Subject: 200 A loadbreak elbow for 25 kV underground cable

We supply electric utilities. Their crews need a loadbreak elbow connector that joins one underground cable to a pad-mounted transformer. A worker fits it to the dead cable, then pushes it on or pulls it off live with a hot stick. We expect to take 150,000 a year. It is a middle-priced product, bought by tender, but a failure costs far more than the part.

It must meet IEEE 386, 25 kV class: 15.2 kV to earth, 200 A carried and switched, 10 kA for 10 cycles, 125 kV impulse. It lives at -40 to +65 °C and may stand under water. The outside must be safely earthed through a 14 AWG drain wire, with at most 5,000 ohms along it (IEEE 592).

Our bushings have a 65 mm shoulder. From its face the cone runs from 46 mm to 34 mm diameter over 82 mm. A 28.5 mm latch groove is centred at 86 mm, and a 33 mm bead ends at 92 mm. Allow a further 26 mm diameter by 14 mm for the nose. The contact fingers take a 12.7 mm round probe and grip it 4 to 11 mm behind the shoulder face. These are estimates; the standard rules.

The cable has an aluminium conductor, 1/0 AWG stranded or 2/0 solid, with insulation of 20.5 to 24.5 mm and a screen of 22.5 to 26.5 mm.

The stick's hook needs a 14 by 17 mm opening. Pulling off should take 222 to 890 N, and the hook point must hold 2,200 N. Crews carry a crimping tool, grease and a cranked wire wrench that enters a 4 mm hole and bends by 14 N m. A worn contact must be replaceable with these.

Please stay within 280 mm long, 260 mm high, 85 mm wide and 1.1 kg.

The maker is a rubber moulder. Its cores must draw in straight lines; it has no collapsing cores.

## Design

Three load cases come out of the brief. The elbow holds 15.2 kV for decades and 125 kV for an instant. It carries 200 A and survives 10 kA for a sixth of a second. And a worker hauls on it with a stick while it is live. I put the origin where the probe's axis crosses the cable's, and measure everything from there.

**Getting a right angle on to a cable**

The current has to turn a corner inside a rubber housing that is pushed over the cable. A one-piece L of lug and probe would be the best conductor, but it cannot go up a 19 mm cable bore with its long arm sticking out sideways. So the lug goes up the leg first, and the probe screws into it through the socket. Once crossed, the two also lock the housing on the cable.

The conductor is aluminium, so the barrel is aluminium 1350, 17 mm outside with a 10 mm bore 45 mm deep. An all-aluminium lug loses at the probe's seat. At 14 N m the 3/8-16 thread clamps with 6 to 11 kN, depending on grease. The shoulder has 54 mm² to press on, so the seat sees 110 to 200 MPa, which soft aluminium will not hold. I make the top of copper ETP, cold headed so that it hardens to about 250 MPa, and friction weld it to the barrel.

The probe is chromium-copper, CuCr1Zr, turned and tinned. Its relief behind the shoulder is 7.4 mm across, or 43 mm². At 11 kN that is 256 MPa in tension, and about 310 with the torsion, against a yield of 380. The wrench hole sits at x = 118, level with the bushing's shoulder, so its countersink ends short of where the fingers grip. It leaves the tightest current path, about 76 mm²: 2.6 A/mm² at 200 A. At 10 kA for 0.17 s that section warms by about 20 K.

**Keeping the voltage in solid rubber**

There is air round the crimp and the thread. With bare metal at line voltage, that air would see roughly three times the field in the rubber beside it, some 6 kV/mm, and air breaks down at about 3. So an insert of conductive EPDM touches the lug and encloses the air at one potential. It runs 22 mm past the barrel on to the cable's insulation.

The least insulation is round the insert's leg: 12 mm radius inside a 20.8 mm jacket, or 8.8 mm of rubber. The field at the insert is 15.2 / (12 × ln(20.8/12)) = 2.3 kV/mm in service and 19 at impulse. More rubber would be easier on the field, but 3 mm more over some 40,000 mm² of housing adds about 140 g and breaks the 1.1 kg limit.

The outside is a moulded conductive jacket rather than a sprayed coat. A 0.05 mm coat of the same compound would have fifty times the resistance of a 2.5 mm wall, and I estimate the moulded jacket at 450 ohms. Where the cable's screen stops, the jacket flares away from the cable on a 40 mm radius, which spreads the stress.

The height is a stack below the probe: 68 mm to the barrel's end, 22 of insert beyond it, 65 of greased creepage along the cable, and 35 of neck. On the socket side the creepage is 70 mm of cone plus 9.5 of shoulder.

**The live pull**

The socket is 1.5 mm smaller in diameter than the bushing at shoulder, cone, groove and bead, so it seals by stretch. A rubber ring stands 2.25 mm proud and drops into the latch groove. An outside bail would hold harder, but it is one more thing to work with a stick on a live part.

As the probe leaves the fingers it draws an arc. The copper is followed by an acetal rod, 12.4 mm across, which gives off gas in the bushing's narrow bore. A glass-epoxy pin stiffens it; steel there would carry the live contact on into the arc gap.

The mouth of the housing matters as much. If the earthed jacket ran to the end, it would stand 25 mm from bare copper. I stop it at x = 115 and let the insulation come out as a cuff to x = 134. From copper to earth is then about 27 mm across the mouth, 4 round the lip and 17 back along the cuff: 48 mm.

The hook pulls in line with the probe. An all-rubber eye would have about 90 mm² in its two sides, or 25 MPa at 2,200 N, more than twice what filled EPDM stands. So the eye is stainless steel 304, two like 2.5 mm stampings back to back, whose feet spread inside the 6.5 mm end wall of the head. They load the rubber over 1,730 mm², or 1.3 MPa. The loop's tip, taken as a held beam, sees 2,200 × 21.7 / 8 over 5 × 5.8² / 6, or about 210 MPa. The sides, 4.7 mm wide, can't hold it fully; unheld, it would see 425. Each foot's bend sees about 210: 1,100 N on a 9 mm lever, over 45 × 2.5² / 6.

**Moulding round two bends with straight cores**

At 150,000 a year steel moulds and a progressive die pay. EPDM suits all the rubber: it stays elastic at -40 °C, and the insulating and conductive grades bond as the insulation cures. The jacket cannot be one piece, because a 43 mm leg core would have to leave through a 21 mm neck. I split it. The body shield's leg core plugs into its head core and draws first. The entry shield's cone core leaves by the wide end. The two are cemented over a 14 mm lap with conductive cement, which carries the earth across.

Insulation is injected last, through a 6 mm port in the button on top. The inner edges of the jacket are rounded, because the field gathers there.

The barrel and the probe are turned from bar, the pin is sawn from stock rod and grooved, and the follower is injection moulded over pin and rod. The white loadbreak band is cut from extruded tube. The pultruded rod and the metal bar are bought stock.

**Order of assembly**

Weld the eye's halves and mould the body shield round them. Fold the insert in, leg first; this is handwork, and the price of straight cores. Cement on the entry shield, set all on the polished cores, inject and cure, then stretch on the band. Weld the lug, then drill and tap it. Crimp the pin in the rod and mould the follower on. In the field the crew crimps the lug, pushes it up the leg, screws in the probe and earths an ear.

**Check against the brief**

- Size: met. 253 mm long with the probe, 229.4 high, and 73.6 wide over the bead, within 280, 260 and 85.
- Mass: met, at 980 g by calculation against 1,100.
- Bushing fit: met on the sizes given, with the cone's end, ring and bead's end 82, 86 and 92 mm from the shoulder. I hold them against the standard before any core is cut.
- Cable fit: met. The bore stretches 8 to 29% over the insulation, the neck 7 to 26% over the screen. The 10 mm barrel bore takes both conductors, 9.5 mm at most.
- 15.2 kV and 125 kV impulse: to be tested. The insert's rounded end is the hard spot, at an estimated 28 kV/mm on impulse.
- 200 A carried and switched, and 10 kA including closing on to it: to be tested. Only the fault's heating is worked out; the steady temperature at 200 A still has to be.
- Earthing: 450 ohms estimated, to be tested. The ears take the 14 AWG wire.
- Hook opening: met, 14 by 17 mm.
- Hook pull of 2,200 N: to be tested. The feet's bends are at about 210 MPa against a yield of about 230, so the margin is thin; the loop, at 210 to 425, will probably yield. Its tip and sides must be widened before release. It needs the hook on both halves, and a sound bond to the rubber.
- Pull-off force: to be tested. I estimate 230 to 330 N before suction, close to the lower limit of 222; if it falls short, the socket's grip must grow.
- Wrench torque of 14 N m: to be tested. The probe's neck and the seat hold by calculation, but the torque also bends the soft aluminium barrel, at about 33 MPa. Annealed 1350 yields at about 28, so the barrel needs a harder temper, and its weld a strength sum.
- Contact replaced with the crew's tools: to be tested on an aged contact. It unscrews with the wire wrench, but that bends by 14 N m.
- Water and -40 to +65 °C: to be tested.
- Straight cores: met. The tightest undercut, the 27 mm locking ring, stretches 17% over the core's 31.5 mm bead.
- Price: not costed.

design.py (build123d, millimetres) builds the pieces and their assembly, and ends with product, the parts list, where each made piece names the folder of its shop programs. Its other words: bodies: what moves as one, the first standing still; joins: how the copies of a body hold; joints: a tree, each at 0 in the pose drawn; stops: copies that meet at the end of a range; order: each copy with the way it comes from, and how far; show: about six seconds of the product at work; stands: false if it is held, hung or bolted down; mounted: what a wall, door or bench holds; comes_out: pulls right out; in_place: wound, tied or threaded where it sits; yearly: how many are made in a year; spec: the ratings, loads, sizes and flows of such a product; tools: tool points with their payload.

FILE: design.py
"""200 A, 25 kV class loadbreak elbow. Every piece has its origin where the probe's axis (X) crosses the cable's (Z)."""
from functools import cache
from math import ceil, radians, tan

from build123d import *


HEIGHT, SLEEVE_D = 229.4, 72.6
ENTRY_Z = -190  # the cable mouth, below the probe

# The rubber compounds; the conductive one keeps the jacket under the 5000 ohms of IEEE 592
CONDUCTIVE = "carbon-filled, peroxide-cured EPDM, 50 ohm cm at most"
INSULATING = "clay-filled, peroxide-cured EPDM, tinted black, 1e15 ohm cm at least"

# Body shield and cuff
HEAD_BACK, HEAD_BACK_R, HEAD_FRONT_R = -31, 27.5, 35
SLEEVE_X, SLEEVE_R, BEAD_R, BEAD_W = 59, SLEEVE_D / 2, 37, 5
SEAM_X, CUFF_R, MOUTH_X = 115, SLEEVE_R - 0.5, 134  # the shield ends at the seam; the cuff beyond it insulates
LEG_R, CROTCH_R = 24, 4
PAD_X, PAD_W, PAD_BLEND = -39, 22, 5
EYE_X, EYE_ROOT, EYE_TIP, EYE_T = -60, 35, 22, 8
HOOK_X, HOOK_R, HOOK_CORNER, LEDGE = -44.5, 8.5, 2, 0.7  # a ledge of primed steel takes the hook
BUTTON_Z, BUTTON_R, BUTTON_T, STEM_R, PLINTH_R, PLINTH_T = ENTRY_Z + HEIGHT, 10.5, 4, 7.5, 11.5, 0.8
BOSS_X, BOSS_APEX, BOSS_END, BOSS_SPAN, BOSS_R, BOSS_TOP_R = -31.5, -32, -71, 48, 13, 6
WALL, END_WALL, LEG_END, CORE_DRAFT = 2.5, 6.5, -96, 0.5
LEG_IN_R, SLEEVE_IN_R = LEG_R - WALL, 32
PORT_R = 3  # the insulation is injected through the button

# Entry shield and band
COLLAR_TOP, COLLAR_END, COLLAR_R = -82, -100.5, 27
BAND_TOP, BAND_H, BAND_T = -86, 12, 1.2
BAND_STRETCH, BAND_PLAY = 0.5, 0.3  # a side
LAP_R, LAP_LEAD = LEG_R + 0.05, 1  # the collar is cemented over the leg, which earths the body shield
STEP_Z, STEP_R, CONE_Z, CONE_R, NECK_Z, NECK_R = -102.5, 20, -106, 19, -156, 12.5
LIP_R, LIP_T, FLARE_H = 15, 1.5, 6
EAR_X, EAR_Z, EAR_R, EAR_T, EAR_HOLE, EAR_SLOPE = 23, -117.5, 6, 4.5, 3.2, 30
BORE_R = 9.5  # stretches 8 to 29% over cable insulation of 20.5 to 24.5
NECK_IN_R, LEAD_IN_R, SCREEN_END = 10.5, 13.5, -160  # seat for the cable's screen, 22.5 to 26.5
STRESS_END, RUN_OUT_R = -152, 40  # the stress cone leaves the cable on a tangent

# Socket for the IEEE 386 figure 7 bushing (25 kV, 200 A loadbreak).
# The bushing's sizes are estimates, to be held against the standard before the cores are cut
BUSHING_DS, SOCKET_GRIP = (65, 46, 34, 28.5, 33), 1.5  # its shoulder, the cone's foot and tip, its groove and its bead; the rubber is so much smaller
CUFF_IN_R, SOCKET_R, TIP_R, RING_R, FLOOR_R = ((d - SOCKET_GRIP) / 2 for d in BUSHING_DS)
CUFF_X, TIP_X, RING_X, FLOOR_X, CUFF_MOUTH_R = 118, 36, 32, 26, 33
NOSE_X, NOSE_R, PASSAGE_R = 12, 13, 6.75

# Inner insert
INSERT_BACK, INSERT_BACK_R, INSERT_FRONT, INSERT_R = -15, 13.5, 48, 19.5
INSERT_LEG_R, INSERT_END, POCKET_GRIP = 12, -90, 0.5

# Steel eye: two like halves, back to back, whose feet span the head's end wall
STEEL_T, COVER, FOOT_X = 2.5, 1.2, -29
FOOT_SPAN, FOOT_REACH, FOOT_R = 45, 23, 16
RIVET_D, RIVET_Y, RIVET_PITCH, RIVETS = 5, 14, 11, 3  # holes through which the rubber rivets each foot
BEND_R = 1.5 * STEEL_T
BEND_X, BEND_Y = FOOT_X - BEND_R, STEEL_T + BEND_R  # centre of the foot's bend

# Bimetal lug for 1/0 AWG stranded or 2/0 solid; it clears the cable bore, and only its pocket grips it
LUG_R, TAB_T, TAB_H, TAB_R = 9, 12, 20, 2
BARREL_R, WELD_Z, BARREL_END, STUB_H, STUB_TAPER = 8.5, -16, -68, 3, 1.5
CONDUCTOR_D, CONDUCTOR_DEPTH, FUNNEL = 10, 45, 1
MOUTH_D = 9.6  # countersink of the tapped hole

# Probe, 12.7 for the fingers of the IEEE 386 bushing
PROBE_R, FOLLOWER_R, PROBE_TIP, TIP_ROUND = 6.35, 6.2, 193, 4.5
ROD_END, ROD_ROUND = CUFF_X + 12, 1  # the fingers grip up to 11 behind the bushing's shoulder
WRENCH_X, WRENCH_D, WRENCH_SINK = CUFF_X, 4, 4.8  # for the kit's cranked wire wrench
THREAD_D, PITCH = 9.525, 25.4 / 16  # 3/8-16 UNC
PILOT_R, PILOT_L, PILOT_ROUND, RELIEF_R, RELIEF_W = 3.75, 6, 1, 3.7, 2.5  # the pilot squares the probe before its thread bites
SPIGOT_R, SPIGOT_END, LOCK_R = 4.75, ROD_END + 10, 4  # crimped on the pin; the follower covers it and locks in its groove
PIN_D, PIN_DEPTH, PIN_L, PIN_ROUND = 6, 16, 65, 1
PIN_X = SPIGOT_END - PIN_DEPTH
KEYS, KEY_R, KEY_DEPTH = (6, 12), 1.5, 0.5  # ring grooves behind the pin's tip, which hold the follower's far end
SEAT_X = TAB_T / 2  # the rod's shoulder clamps here
CHAMFER, DRILL_POINT = 0.5, 0.3  # edge break; height of a 118 degree point for each mm of drill


def outline(*corners):
    """A polygon; a third number rounds that corner."""
    with BuildSketch() as shape:
        Polygon(*[c[:2] for c in corners], align=None)
        for u, v, radius in (c for c in corners if len(c) == 3):
            fillet(shape.vertices().sort_by_distance((u, v, 0))[0], radius)
    return shape.sketch


def turned(axis, *corners):
    """A half section of (x, z) corners, spun about X or Z."""
    with BuildPart() as spun:
        with BuildSketch(Plane.XZ):
            add(outline(*corners))
        revolve(axis=axis)
    return spun.part


def hook_opening(radius):
    with BuildSketch() as opening:
        with Locations((HOOK_X, 0)):
            Circle(radius)
            Rectangle(radius, 2 * radius, align=(Align.MIN, Align.CENTER))
        split(bisect_by=Plane.YZ.offset(PAD_X), keep=Keep.BOTTOM)
        fillet(opening.vertices().group_by(Axis.X)[-1], HOOK_CORNER)
    return opening.sketch


def head_cone(proud=0):
    """The head's taper, carried back to the pad."""
    pad_r = HEAD_BACK_R - (HEAD_FRONT_R - HEAD_BACK_R) * (HEAD_BACK - PAD_X) / (SLEEVE_X - HEAD_BACK)
    return [(PAD_X, 0), (PAD_X, pad_r + proud), (SLEEVE_X, HEAD_FRONT_R + proud)]


@cache
def body_outside():
    stem_top = BUTTON_Z - BUTTON_T
    with BuildPart() as body:
        # Head, bead and sleeve
        *back, front = head_cone()
        add(turned(Axis.X, *back, (*front, 1.5), (SLEEVE_X + BEAD_W / 2, BEAD_R, 2), (SLEEVE_X + BEAD_W, SLEEVE_R, 2), (SEAM_X, SLEEVE_R), (SEAM_X, 0)))
        # Pad, left between two hollow cheeks
        with BuildSketch():
            add(outline((EYE_X, PAD_W / 2), (HEAD_BACK, PAD_W / 2, PAD_BLEND), (HEAD_BACK, SLEEVE_R), (EYE_X, SLEEVE_R)))
            mirror(about=Plane.XZ)
        extrude(amount=SLEEVE_R, both=True, mode=Mode.SUBTRACT)
        rim = body.faces().filter_by(GeomType.CONE).sort_by(Axis.X)[0].edges()
        fillet([e for e in rim + body.faces().sort_by(Axis.X)[0].edges() if e.center().X < HEAD_BACK + 1], 1.5)
        # Cable leg
        add(turned(Axis.Z, (0, 0), (0, LEG_END), (LEG_R - LAP_LEAD / 2, LEG_END), (LEG_R, LEG_END + LAP_LEAD), (LEG_R, 0)))
        fillet(body.edges(Select.NEW), CROTCH_R)
        # Rear boss, the blank seat of a test point
        with BuildSketch(Plane.YZ):
            add(outline((0, BOSS_APEX, BOSS_TOP_R), (-BOSS_SPAN / 2, BOSS_END, BOSS_R), (BOSS_SPAN / 2, BOSS_END, BOSS_R)))
        extrude(amount=BOSS_X)
        fillet(body.edges(Select.NEW), 1.5)
        chamfer(body.faces().filter_by(Plane.YZ).sort_by_distance((BOSS_X, 0, BOSS_END))[0].edges(), 1.5)
        # Button on its plinth
        add(turned(Axis.X, *head_cone(PLINTH_T), (SLEEVE_X, 0)) & Solid.make_cylinder(PLINTH_R, BUTTON_Z))
        add(turned(Axis.Z, (0, 0), (STEM_R, 0), (STEM_R, stem_top - 0.5, 1), (BUTTON_R, stem_top + 0.5, 1.5), (BUTTON_R, BUTTON_Z, 2.2), (0, BUTTON_Z)))
        fillet(body.edges(Select.NEW), 2)
        # Cover of the pulling eye
        with BuildPart() as eye:
            with BuildSketch(Plane.XZ):
                add(outline((HEAD_BACK, -EYE_ROOT / 2), (HEAD_BACK, EYE_ROOT / 2), (EYE_X, EYE_TIP / 2, 2), (EYE_X, -EYE_TIP / 2, 2)))
                add(hook_opening(HOOK_R + LEDGE), mode=Mode.SUBTRACT)
            extrude(amount=EYE_T / 2, both=True)
            fillet(eye.edges().filter_by(Plane.XZ), 1)
    return body.part


def leg_room(proud=0):
    mouth = LEG_IN_R + proud
    return turned(Axis.Z, (0, 0), (0, LEG_END), (mouth, LEG_END), (mouth + LEG_END * tan(radians(CORE_DRAFT)), 0))


def port():
    return turned(Axis.Z, (0, INSERT_R), (PORT_R - 0.2, INSERT_R), (PORT_R, BUTTON_Z), (0, BUTTON_Z))


@cache
def body_room():
    """The inside of the body shield, with every edge rounded against the field, and the cuff beyond it."""
    back, draft = HEAD_BACK + END_WALL, tan(radians(CORE_DRAFT))
    with BuildPart() as room:
        add(turned(Axis.X, (back, 0), (back, HEAD_BACK_R - WALL, 8), (SLEEVE_X - BEAD_W, SLEEVE_IN_R - (SEAM_X - SLEEVE_X) * draft, 50), (SEAM_X, SLEEVE_IN_R, 3),
                   (SEAM_X, CUFF_R), (MOUTH_X, CUFF_R, 2), (MOUTH_X, 0)))
        add(leg_room())
        fillet(room.edges(Select.NEW), 3)
        add(port())
        fillet(room.edges(Select.NEW), 2)
    return room.part


@cache
def entry_outside():
    groove_r, groove_top, groove_end = COLLAR_R - BAND_T, BAND_TOP + BAND_PLAY, BAND_TOP - BAND_H - BAND_PLAY
    ear_foot, ear_apex = EAR_Z - EAR_R, EAR_X + EAR_R / tan(radians(EAR_SLOPE / 2))
    with BuildPart() as entry:
        # Collar with the band's groove, stress cone, neck and lip
        add(turned(Axis.Z, (0, COLLAR_TOP), (COLLAR_R, COLLAR_TOP, 2), (COLLAR_R, groove_top), (groove_r, groove_top), (groove_r, groove_end), (COLLAR_R, groove_end),
                   (COLLAR_R, COLLAR_END, 2), (STEP_R, STEP_Z, 1.5), (STEP_R, CONE_Z + 1, 1), (CONE_R, CONE_Z), (NECK_R, NECK_Z, 8),
                   (NECK_R, ENTRY_Z + FLARE_H, 10), (LIP_R, ENTRY_Z + LIP_T, 0.8), (LIP_R, ENTRY_Z, 0.8), (0, ENTRY_Z)))
        # Ears for the 14 AWG earth wire
        with BuildPart() as ears:
            with BuildSketch(Plane.XZ):
                add(outline((NECK_R, ear_foot), (ear_apex, ear_foot, EAR_R), (NECK_R, ear_foot + (ear_apex - NECK_R) * tan(radians(EAR_SLOPE)))))
            extrude(amount=EAR_T / 2, both=True)
            fillet(ears.edges().filter_by(Plane.XZ), 1)
            with Locations(Plane.XZ.offset(EAR_T) * Pos(EAR_X, EAR_Z)):
                Hole(EAR_HOLE / 2)
            mirror(about=Plane.YZ)
        fillet(entry.edges(Select.NEW), 1)
    return entry.part


def cone_room():
    """The inside of the stress cone, which the insulation fills."""
    return turned(Axis.Z, (0, LEG_END), (0, SCREEN_END), (BORE_R, SCREEN_END), (BORE_R, STRESS_END, RUN_OUT_R), (CONE_R - WALL, STEP_Z, 12), (LEG_IN_R, LEG_END))


def cable_bore():
    """Funnel, seat for the cable's screen, bore for its insulation, and a pocket that hugs the lug's top."""
    pocket = LUG_R - POCKET_GRIP
    with BuildPart() as bore:
        add(turned(Axis.Z, (0, ENTRY_Z), (LEAD_IN_R, ENTRY_Z), (NECK_IN_R, ENTRY_Z + FLARE_H, 6), (NECK_IN_R, SCREEN_END - 2), (BORE_R, SCREEN_END),
                   (BORE_R, WELD_Z), (pocket, WELD_Z + STUB_H), (pocket, TAB_H / 2, TAB_R), (0, TAB_H / 2)))
        add(flats(TAB_T - 2 * POCKET_GRIP, 2), mode=Mode.SUBTRACT)
    return bore.part


def flats(thickness, *lead_in):
    with BuildPart() as cheeks:
        with BuildSketch(Plane.XZ):
            add(outline((thickness / 2, -TAB_H / 2, *lead_in), (2 * LUG_R, -TAB_H / 2), (2 * LUG_R, TAB_H), (thickness / 2, TAB_H)))
        extrude(amount=LUG_R, both=True)
        mirror(about=Plane.YZ)
    return cheeks.part


def socket():
    """Room for the bushing: its shoulder, its cone, the groove that takes the locking ring, its nose; then the probe's passage."""
    end, pilot = -SEAT_X - PILOT_L - 0.5, THREAD_D / 2 + 0.25
    return turned(Axis.X, (end, 0), (end, pilot, 1), (0, pilot), (0, PASSAGE_R), (NOSE_X, PASSAGE_R, 1), (NOSE_X, NOSE_R, 1.5), (FLOOR_X, NOSE_R, 0.5),
                  (FLOOR_X, FLOOR_R, 1.5), (RING_X - 3.5, FLOOR_R, 2), (RING_X - 1.2, RING_R, 2), (RING_X + 1.2, RING_R, 2), (TIP_X, TIP_R, 3),
                  (CUFF_X, SOCKET_R, 3), (CUFF_X, CUFF_IN_R, 1), (MOUTH_X - 3, CUFF_IN_R, 4), (MOUTH_X, CUFF_MOUTH_R), (MOUTH_X, 0))


@cache
def insert_outside():
    with BuildPart() as insert:
        add(turned(Axis.X, (INSERT_BACK, 0), (INSERT_BACK, INSERT_BACK_R, 10), (FLOOR_X, INSERT_R, 30), (INSERT_FRONT, INSERT_R, 2), (INSERT_FRONT, 0)))
        add(turned(Axis.Z, (0, 0), (0, INSERT_END), (INSERT_LEG_R, INSERT_END, 2.2), (INSERT_LEG_R, 0)))
        fillet(insert.edges(Select.NEW), 3)
    return insert.part


def eye_plate():
    """The flat part of the steel eye, up to the bend."""
    tip, shoulder = EYE_X + COVER, PAD_X + COVER
    waist = (EYE_TIP + (EYE_ROOT - EYE_TIP) * (shoulder - EYE_X) / (HEAD_BACK - EYE_X)) / 2 - COVER
    half = [(tip, EYE_TIP / 2 - COVER, 1.5), (shoulder, waist, 1.5), (shoulder, FOOT_SPAN / 2), (BEND_X, FOOT_SPAN / 2)]
    return [(x, -z, *r) for x, z, *r in half] + half[::-1]


@cache
def make_pulling_eye():  # one half
    with BuildPart() as eye:
        with BuildSketch(Plane.XZ):
            add(outline(*eye_plate()))
            add(hook_opening(HOOK_R), mode=Mode.SUBTRACT)
        extrude(amount=-STEEL_T)
        # Bend
        with BuildSketch():
            with Locations((BEND_X, BEND_Y)):
                Circle(BEND_R + STEEL_T)
                Circle(BEND_R, mode=Mode.SUBTRACT)
                Rectangle(BEND_Y, BEND_Y, align=(Align.MIN, Align.MAX), mode=Mode.INTERSECT)
        extrude(amount=FOOT_SPAN / 2, both=True)
        # Foot
        with BuildSketch(Plane.YZ.offset(FOOT_X)):
            add(outline((BEND_Y, -FOOT_SPAN / 2), (FOOT_REACH, -FOOT_SPAN / 2, FOOT_R), (FOOT_REACH, FOOT_SPAN / 2, FOOT_R), (BEND_Y, FOOT_SPAN / 2)))
            with Locations((RIVET_Y, 0)), GridLocations(0, RIVET_PITCH, 1, RIVETS):
                Circle(RIVET_D / 2, mode=Mode.SUBTRACT)
        extrude(amount=STEEL_T)
    return eye.part


def steel_eye():
    """Both halves, as welded."""
    return make_pulling_eye() + Rot(X=180) * make_pulling_eye()


def make_body_shield():
    with BuildPart() as shield:
        add(body_outside())
        add([body_room(), steel_eye()], mode=Mode.SUBTRACT)
    return shield.part


def make_entry_shield():  # conductive like the body shield; moulded apart, so that its core leaves by the wide end, and lapped over the leg
    with BuildPart() as shield:
        add(entry_outside())
        with Locations((0, 0, LEG_END)):
            Cylinder(LAP_R, COLLAR_TOP - LEG_END, align=(Align.CENTER, Align.CENTER, Align.MIN), mode=Mode.SUBTRACT)
        add([cone_room(), cable_bore()], mode=Mode.SUBTRACT)
    return shield.part


def make_inner_insert():  # conductive like the shields; it touches the lug and screens the air round it
    with BuildPart() as insert:
        add(insert_outside())
        add([socket(), cable_bore()], mode=Mode.SUBTRACT)
    return insert.part


def make_insulation():  # it comes out as the cuff, so that no bare earth faces the probe
    with BuildPart() as insulation:
        add([body_room(), cone_room()])
        add([insert_outside(), socket(), cable_bore()], mode=Mode.SUBTRACT)
    return insulation.part


def make_band():
    inner = COLLAR_R - BAND_T - BAND_STRETCH
    with BuildPart() as band:
        with BuildSketch(Plane.XY.offset(BAND_TOP)):
            Circle(inner + BAND_T)
            Circle(inner, mode=Mode.SUBTRACT)
        extrude(amount=-BAND_H)
    return band.part


def lug_stub():
    """Half section of the copper below its flats: as thick as the barrel at the weld."""
    return [(0, WELD_Z), (BARREL_R, WELD_Z), (BARREL_R, WELD_Z + STUB_H), (LUG_R, WELD_Z + STUB_H + STUB_TAPER)]


def make_lug_top():
    with BuildPart() as top:
        add(turned(Axis.Z, *lug_stub(), (LUG_R, TAB_H / 2, TAB_R), (0, TAB_H / 2)))
        add(flats(TAB_T), mode=Mode.SUBTRACT)
        with Locations(Plane.YZ.offset(SEAT_X)):
            CounterSinkHole(THREAD_D / 2, MOUTH_D / 2, counter_sink_angle=90)
    return top.part


def make_lug_barrel():  # crimped on the conductor in the field
    floor, r = BARREL_END + CONDUCTOR_DEPTH, CONDUCTOR_D / 2
    return turned(Axis.Z, (0, WELD_Z), (0, floor + DRILL_POINT * CONDUCTOR_D), (r, floor), (r, BARREL_END + FUNNEL), (r + FUNNEL, BARREL_END),
                  (BARREL_R - CHAMFER, BARREL_END), (BARREL_R, BARREL_END + CHAMFER), (BARREL_R, WELD_Z))


@cache
def make_probe_rod():
    nose, r = -SEAT_X - PILOT_L, THREAD_D / 2
    with BuildPart() as rod:
        # Pilot, thread, relief, contact length, grooved spigot and the pin's hole
        add(turned(Axis.X, (nose, 0), (nose, PILOT_R, PILOT_ROUND), (-SEAT_X, PILOT_R), (-SEAT_X + r - PILOT_R, r), (SEAT_X - RELIEF_W, r), (SEAT_X - RELIEF_W, RELIEF_R),
                   (SEAT_X, RELIEF_R), (SEAT_X, PROBE_R), (ROD_END, PROBE_R, ROD_ROUND), (ROD_END, LOCK_R), (ROD_END + RELIEF_W, LOCK_R), (ROD_END + RELIEF_W, SPIGOT_R),
                   (SPIGOT_END, SPIGOT_R, ROD_ROUND), (SPIGOT_END, PIN_D / 2 + CHAMFER), (SPIGOT_END - CHAMFER, PIN_D / 2), (PIN_X, PIN_D / 2), (PIN_X - DRILL_POINT * PIN_D, 0)))
        with Locations(*[Rot(X=turn) * Pos(WRENCH_X, 0, PROBE_R) for turn in (0, 180)]):
            CounterSinkHole(WRENCH_D / 2, WRENCH_SINK / 2, counter_sink_angle=90)
    return rod.part


def make_reinforcing_pin():
    tip = PIN_X + PIN_L
    with BuildPart() as pin:
        with BuildSketch(Plane.XZ):
            add(outline((PIN_X, 0), (tip, 0), (tip, PIN_D / 2, PIN_ROUND), (PIN_X, PIN_D / 2)))
            with Locations([(tip - key, PIN_D / 2 - KEY_DEPTH + KEY_R) for key in KEYS]):
                Circle(KEY_R, mode=Mode.SUBTRACT)
        revolve(axis=Axis.X)
    return pin.part


def make_arc_follower():
    with BuildPart() as follower:
        add(turned(Axis.X, (ROD_END - ROD_ROUND, 0), (ROD_END - ROD_ROUND, FOLLOWER_R), (PROBE_TIP, FOLLOWER_R, TIP_ROUND), (PROBE_TIP, 0)))
        add([make_probe_rod(), make_reinforcing_pin()], mode=Mode.SUBTRACT)
    return follower.part


if __name__ == "__main__":
    up = Location((0, 0, -ENTRY_Z))
    assembly = Compound(children=[
        up * make_body_shield(),  # Body shield-1
        up * make_pulling_eye(),  # Pulling eye-1
        up * Rot(X=180) * make_pulling_eye(),  # Pulling eye-2
        up * make_entry_shield(),  # Entry shield-1
        up * make_inner_insert(),  # Inner insert-1
        up * make_insulation(),  # Insulation-1
        up * make_band(),  # Band-1
        up * make_lug_top(),  # Lug top-1
        up * make_lug_barrel(),  # Lug barrel-1
        up * make_probe_rod(),  # Probe rod-1
        up * make_reinforcing_pin(),  # Reinforcing pin-1
        up * make_arc_follower(),  # Arc follower-1
    ])

AXIS_Z = -ENTRY_Z
THREAD = {"d": THREAD_D, "pitch": PITCH, "from": [-SEAT_X, 0, 0]}
TURNS = ceil(TAB_T / PITCH)  # until the probe's thread is free of the lug

product = {
    "name": "200 A 25 kV loadbreak elbow connector",
    "yearly": 150000,
    "pieces": {
        "Body shield": {"folder": "body_shield", "material": "rubber EPDM", "compound": CONDUCTIVE, "finish": "#2a2422 plastic"},
        "Pulling eye": {"folder": "pulling_eye", "material": "stainless steel 304", "finish": "black paint"},  # a bonding primer
        "Entry shield": {"folder": "entry_shield", "material": "rubber EPDM", "compound": CONDUCTIVE, "finish": "#2a2422 plastic"},
        "Inner insert": {"folder": "inner_insert", "material": "rubber EPDM", "compound": CONDUCTIVE, "finish": "black rubber"},
        "Insulation": {"folder": "insulation", "material": "rubber EPDM", "compound": INSULATING, "finish": "#2e2826 plastic"},
        "Band": {"folder": "band", "material": "rubber EPDM", "finish": "#f3f0e8 plastic"},
        "Lug top": {"folder": "lug_top", "material": "copper ETP", "finish": "copper", "threads": [{**THREAD, "male": False, "to": [SEAT_X, 0, 0]}]},
        "Lug barrel": {"folder": "lug_barrel", "material": "aluminium 1350", "finish": "aluminium"},
        "Probe rod": {"folder": "probe_rod", "material": "copper CuCr1Zr", "finish": "tin", "threads": [{**THREAD, "male": True, "to": [SEAT_X - RELIEF_W, 0, 0]}]},
        "Reinforcing pin": {"folder": "reinforcing_pin", "material": "pultruded GRP", "finish": "#c9c79a plastic"},
        "Arc follower": {"folder": "arc_follower", "material": "acetal (POM)", "finish": "#efeae0 plastic"},
    },
    "bodies": {"housing": ["Body shield-1"], "probe": ["Probe rod-1", "Reinforcing pin-1", "Arc follower-1"]},
    "joins": [
        ["Pulling eye-2", "Pulling eye-1", "weld"],  # a laser seam round the edge of the two leaves
        ["Body shield-1", "Pulling eye-1", "overmould"],
        ["Body shield-1", "Pulling eye-2", "overmould"],
        ["Entry shield-1", "Body shield-1", "glue"],  # conductive EPDM cement on lap and butt, cured before the insulation is injected
        ["Insulation-1", "Body shield-1", "overmould"],
        ["Insulation-1", "Entry shield-1", "overmould"],
        ["Insulation-1", "Inner insert-1", "overmould"],
        ["Band-1", "Entry shield-1", "press"],  # stretched into its groove and drawn at its free size
        ["Lug barrel-1", "Lug top-1", "weld"],  # a rotary friction weld, in which nothing melts
        ["Lug top-1", "Inner insert-1", "press"],  # the rubber hugs it; the probe locks it in
        ["Probe rod-1", "Reinforcing pin-1", "crimp"],
        ["Arc follower-1", "Reinforcing pin-1", "overmould"],
        ["Arc follower-1", "Probe rod-1", "overmould"],
    ],
    "joints": [{"name": "probe", "type": "screw", "on": "housing", "moves": "probe", "at": [SEAT_X, 0, AXIS_Z], "axis": [1, 0, 0], "pitch": PITCH,
                "range": [0, 360 * TURNS], "comes_out": True}],
    "stops": [{"joint": "probe", "at": 0, "between": ["Probe rod-1", "Lug top-1"]}],
    "order": [
        {"put": ["Pulling eye-1"]},
        {"put": ["Pulling eye-2"], "from": [0, -1, 0], "travel": 10},
        {"put": ["Body shield-1"], "from": [1, 0, 0], "travel": 40},  # moulded round the eye, not slid on
        {"put": ["Inner insert-1"], "from": [1, 0, 0], "travel": 160},  # no straight way: it goes in leg first and is folded round the bend
        {"put": ["Entry shield-1"], "from": [0, 0, -1], "travel": 30},
        {"put": ["Insulation-1"], "in_place": "poured"},  # injected through the button and cured
        {"put": ["Band-1"], "from": [0, 0, -1], "travel": 110},  # stretched over the ears and the collar
        {"group": "lug", "steps": [{"put": ["Lug top-1"]}, {"put": ["Lug barrel-1"], "from": [0, 0, -1], "travel": 10}]},
        {"put": ["@lug"], "from": [0, 0, -1], "travel": 210},  # in the field, crimped on the cable, which is left out
        {"group": "probe", "steps": [{"put": ["Probe rod-1"]}, {"put": ["Reinforcing pin-1"], "from": [1, 0, 0], "travel": 20},
                                     {"put": ["Arc follower-1"], "from": [1, 0, 0], "travel": 65}]},  # moulded on pin and spigot, not slid on
        {"put": ["@probe"], "from": [1, 0, 0], "travel": 150},  # screwed home over the last 12
    ],
    "show": [{"move": {"probe": 360 * TURNS}, "seconds": 3}, {"move": {"probe": 0}, "seconds": 3}],
    "stands": False,
    "mounted": ["Insulation-1"],  # its socket sits on the bushing
    "spec": {
        "volts": 15200, "amps": 200, "hz": 60, "ka": 10, "bil_kv": 125, "watts_lost": 2, "ip": 68, "grams": 980,  # volts to earth; tight only on its cable and bushing
        "size": [PROBE_TIP - EYE_X, SLEEVE_D, HEIGHT],
        "mates": [["Insulation-1", "IEEE 386 figure 7 socket"], ["Probe rod-1", "IEEE 386 loadbreak probe"],
                  ["Lug barrel-1", "1/0 AWG crimp barrel"], ["Entry shield-1", "cable entry 20.5 to 24.5"]],
        "swap": {"pull": [-1, 0, 0], "grip": "Pulling eye-1", "release": "locking ring", "live": True, "tools": True},
        "loads": [{"on": "Pulling eye-1", "newtons": 2200, "way": [-1, 0, 0], "at": [HOOK_X - HOOK_R, 0, AXIS_Z]},  # the hot stick's proof pull; its hook bears on both halves
                  {"joint": "probe", "newton_metres": 14}],  # the wrench, in the rod's cross hole
    },
}
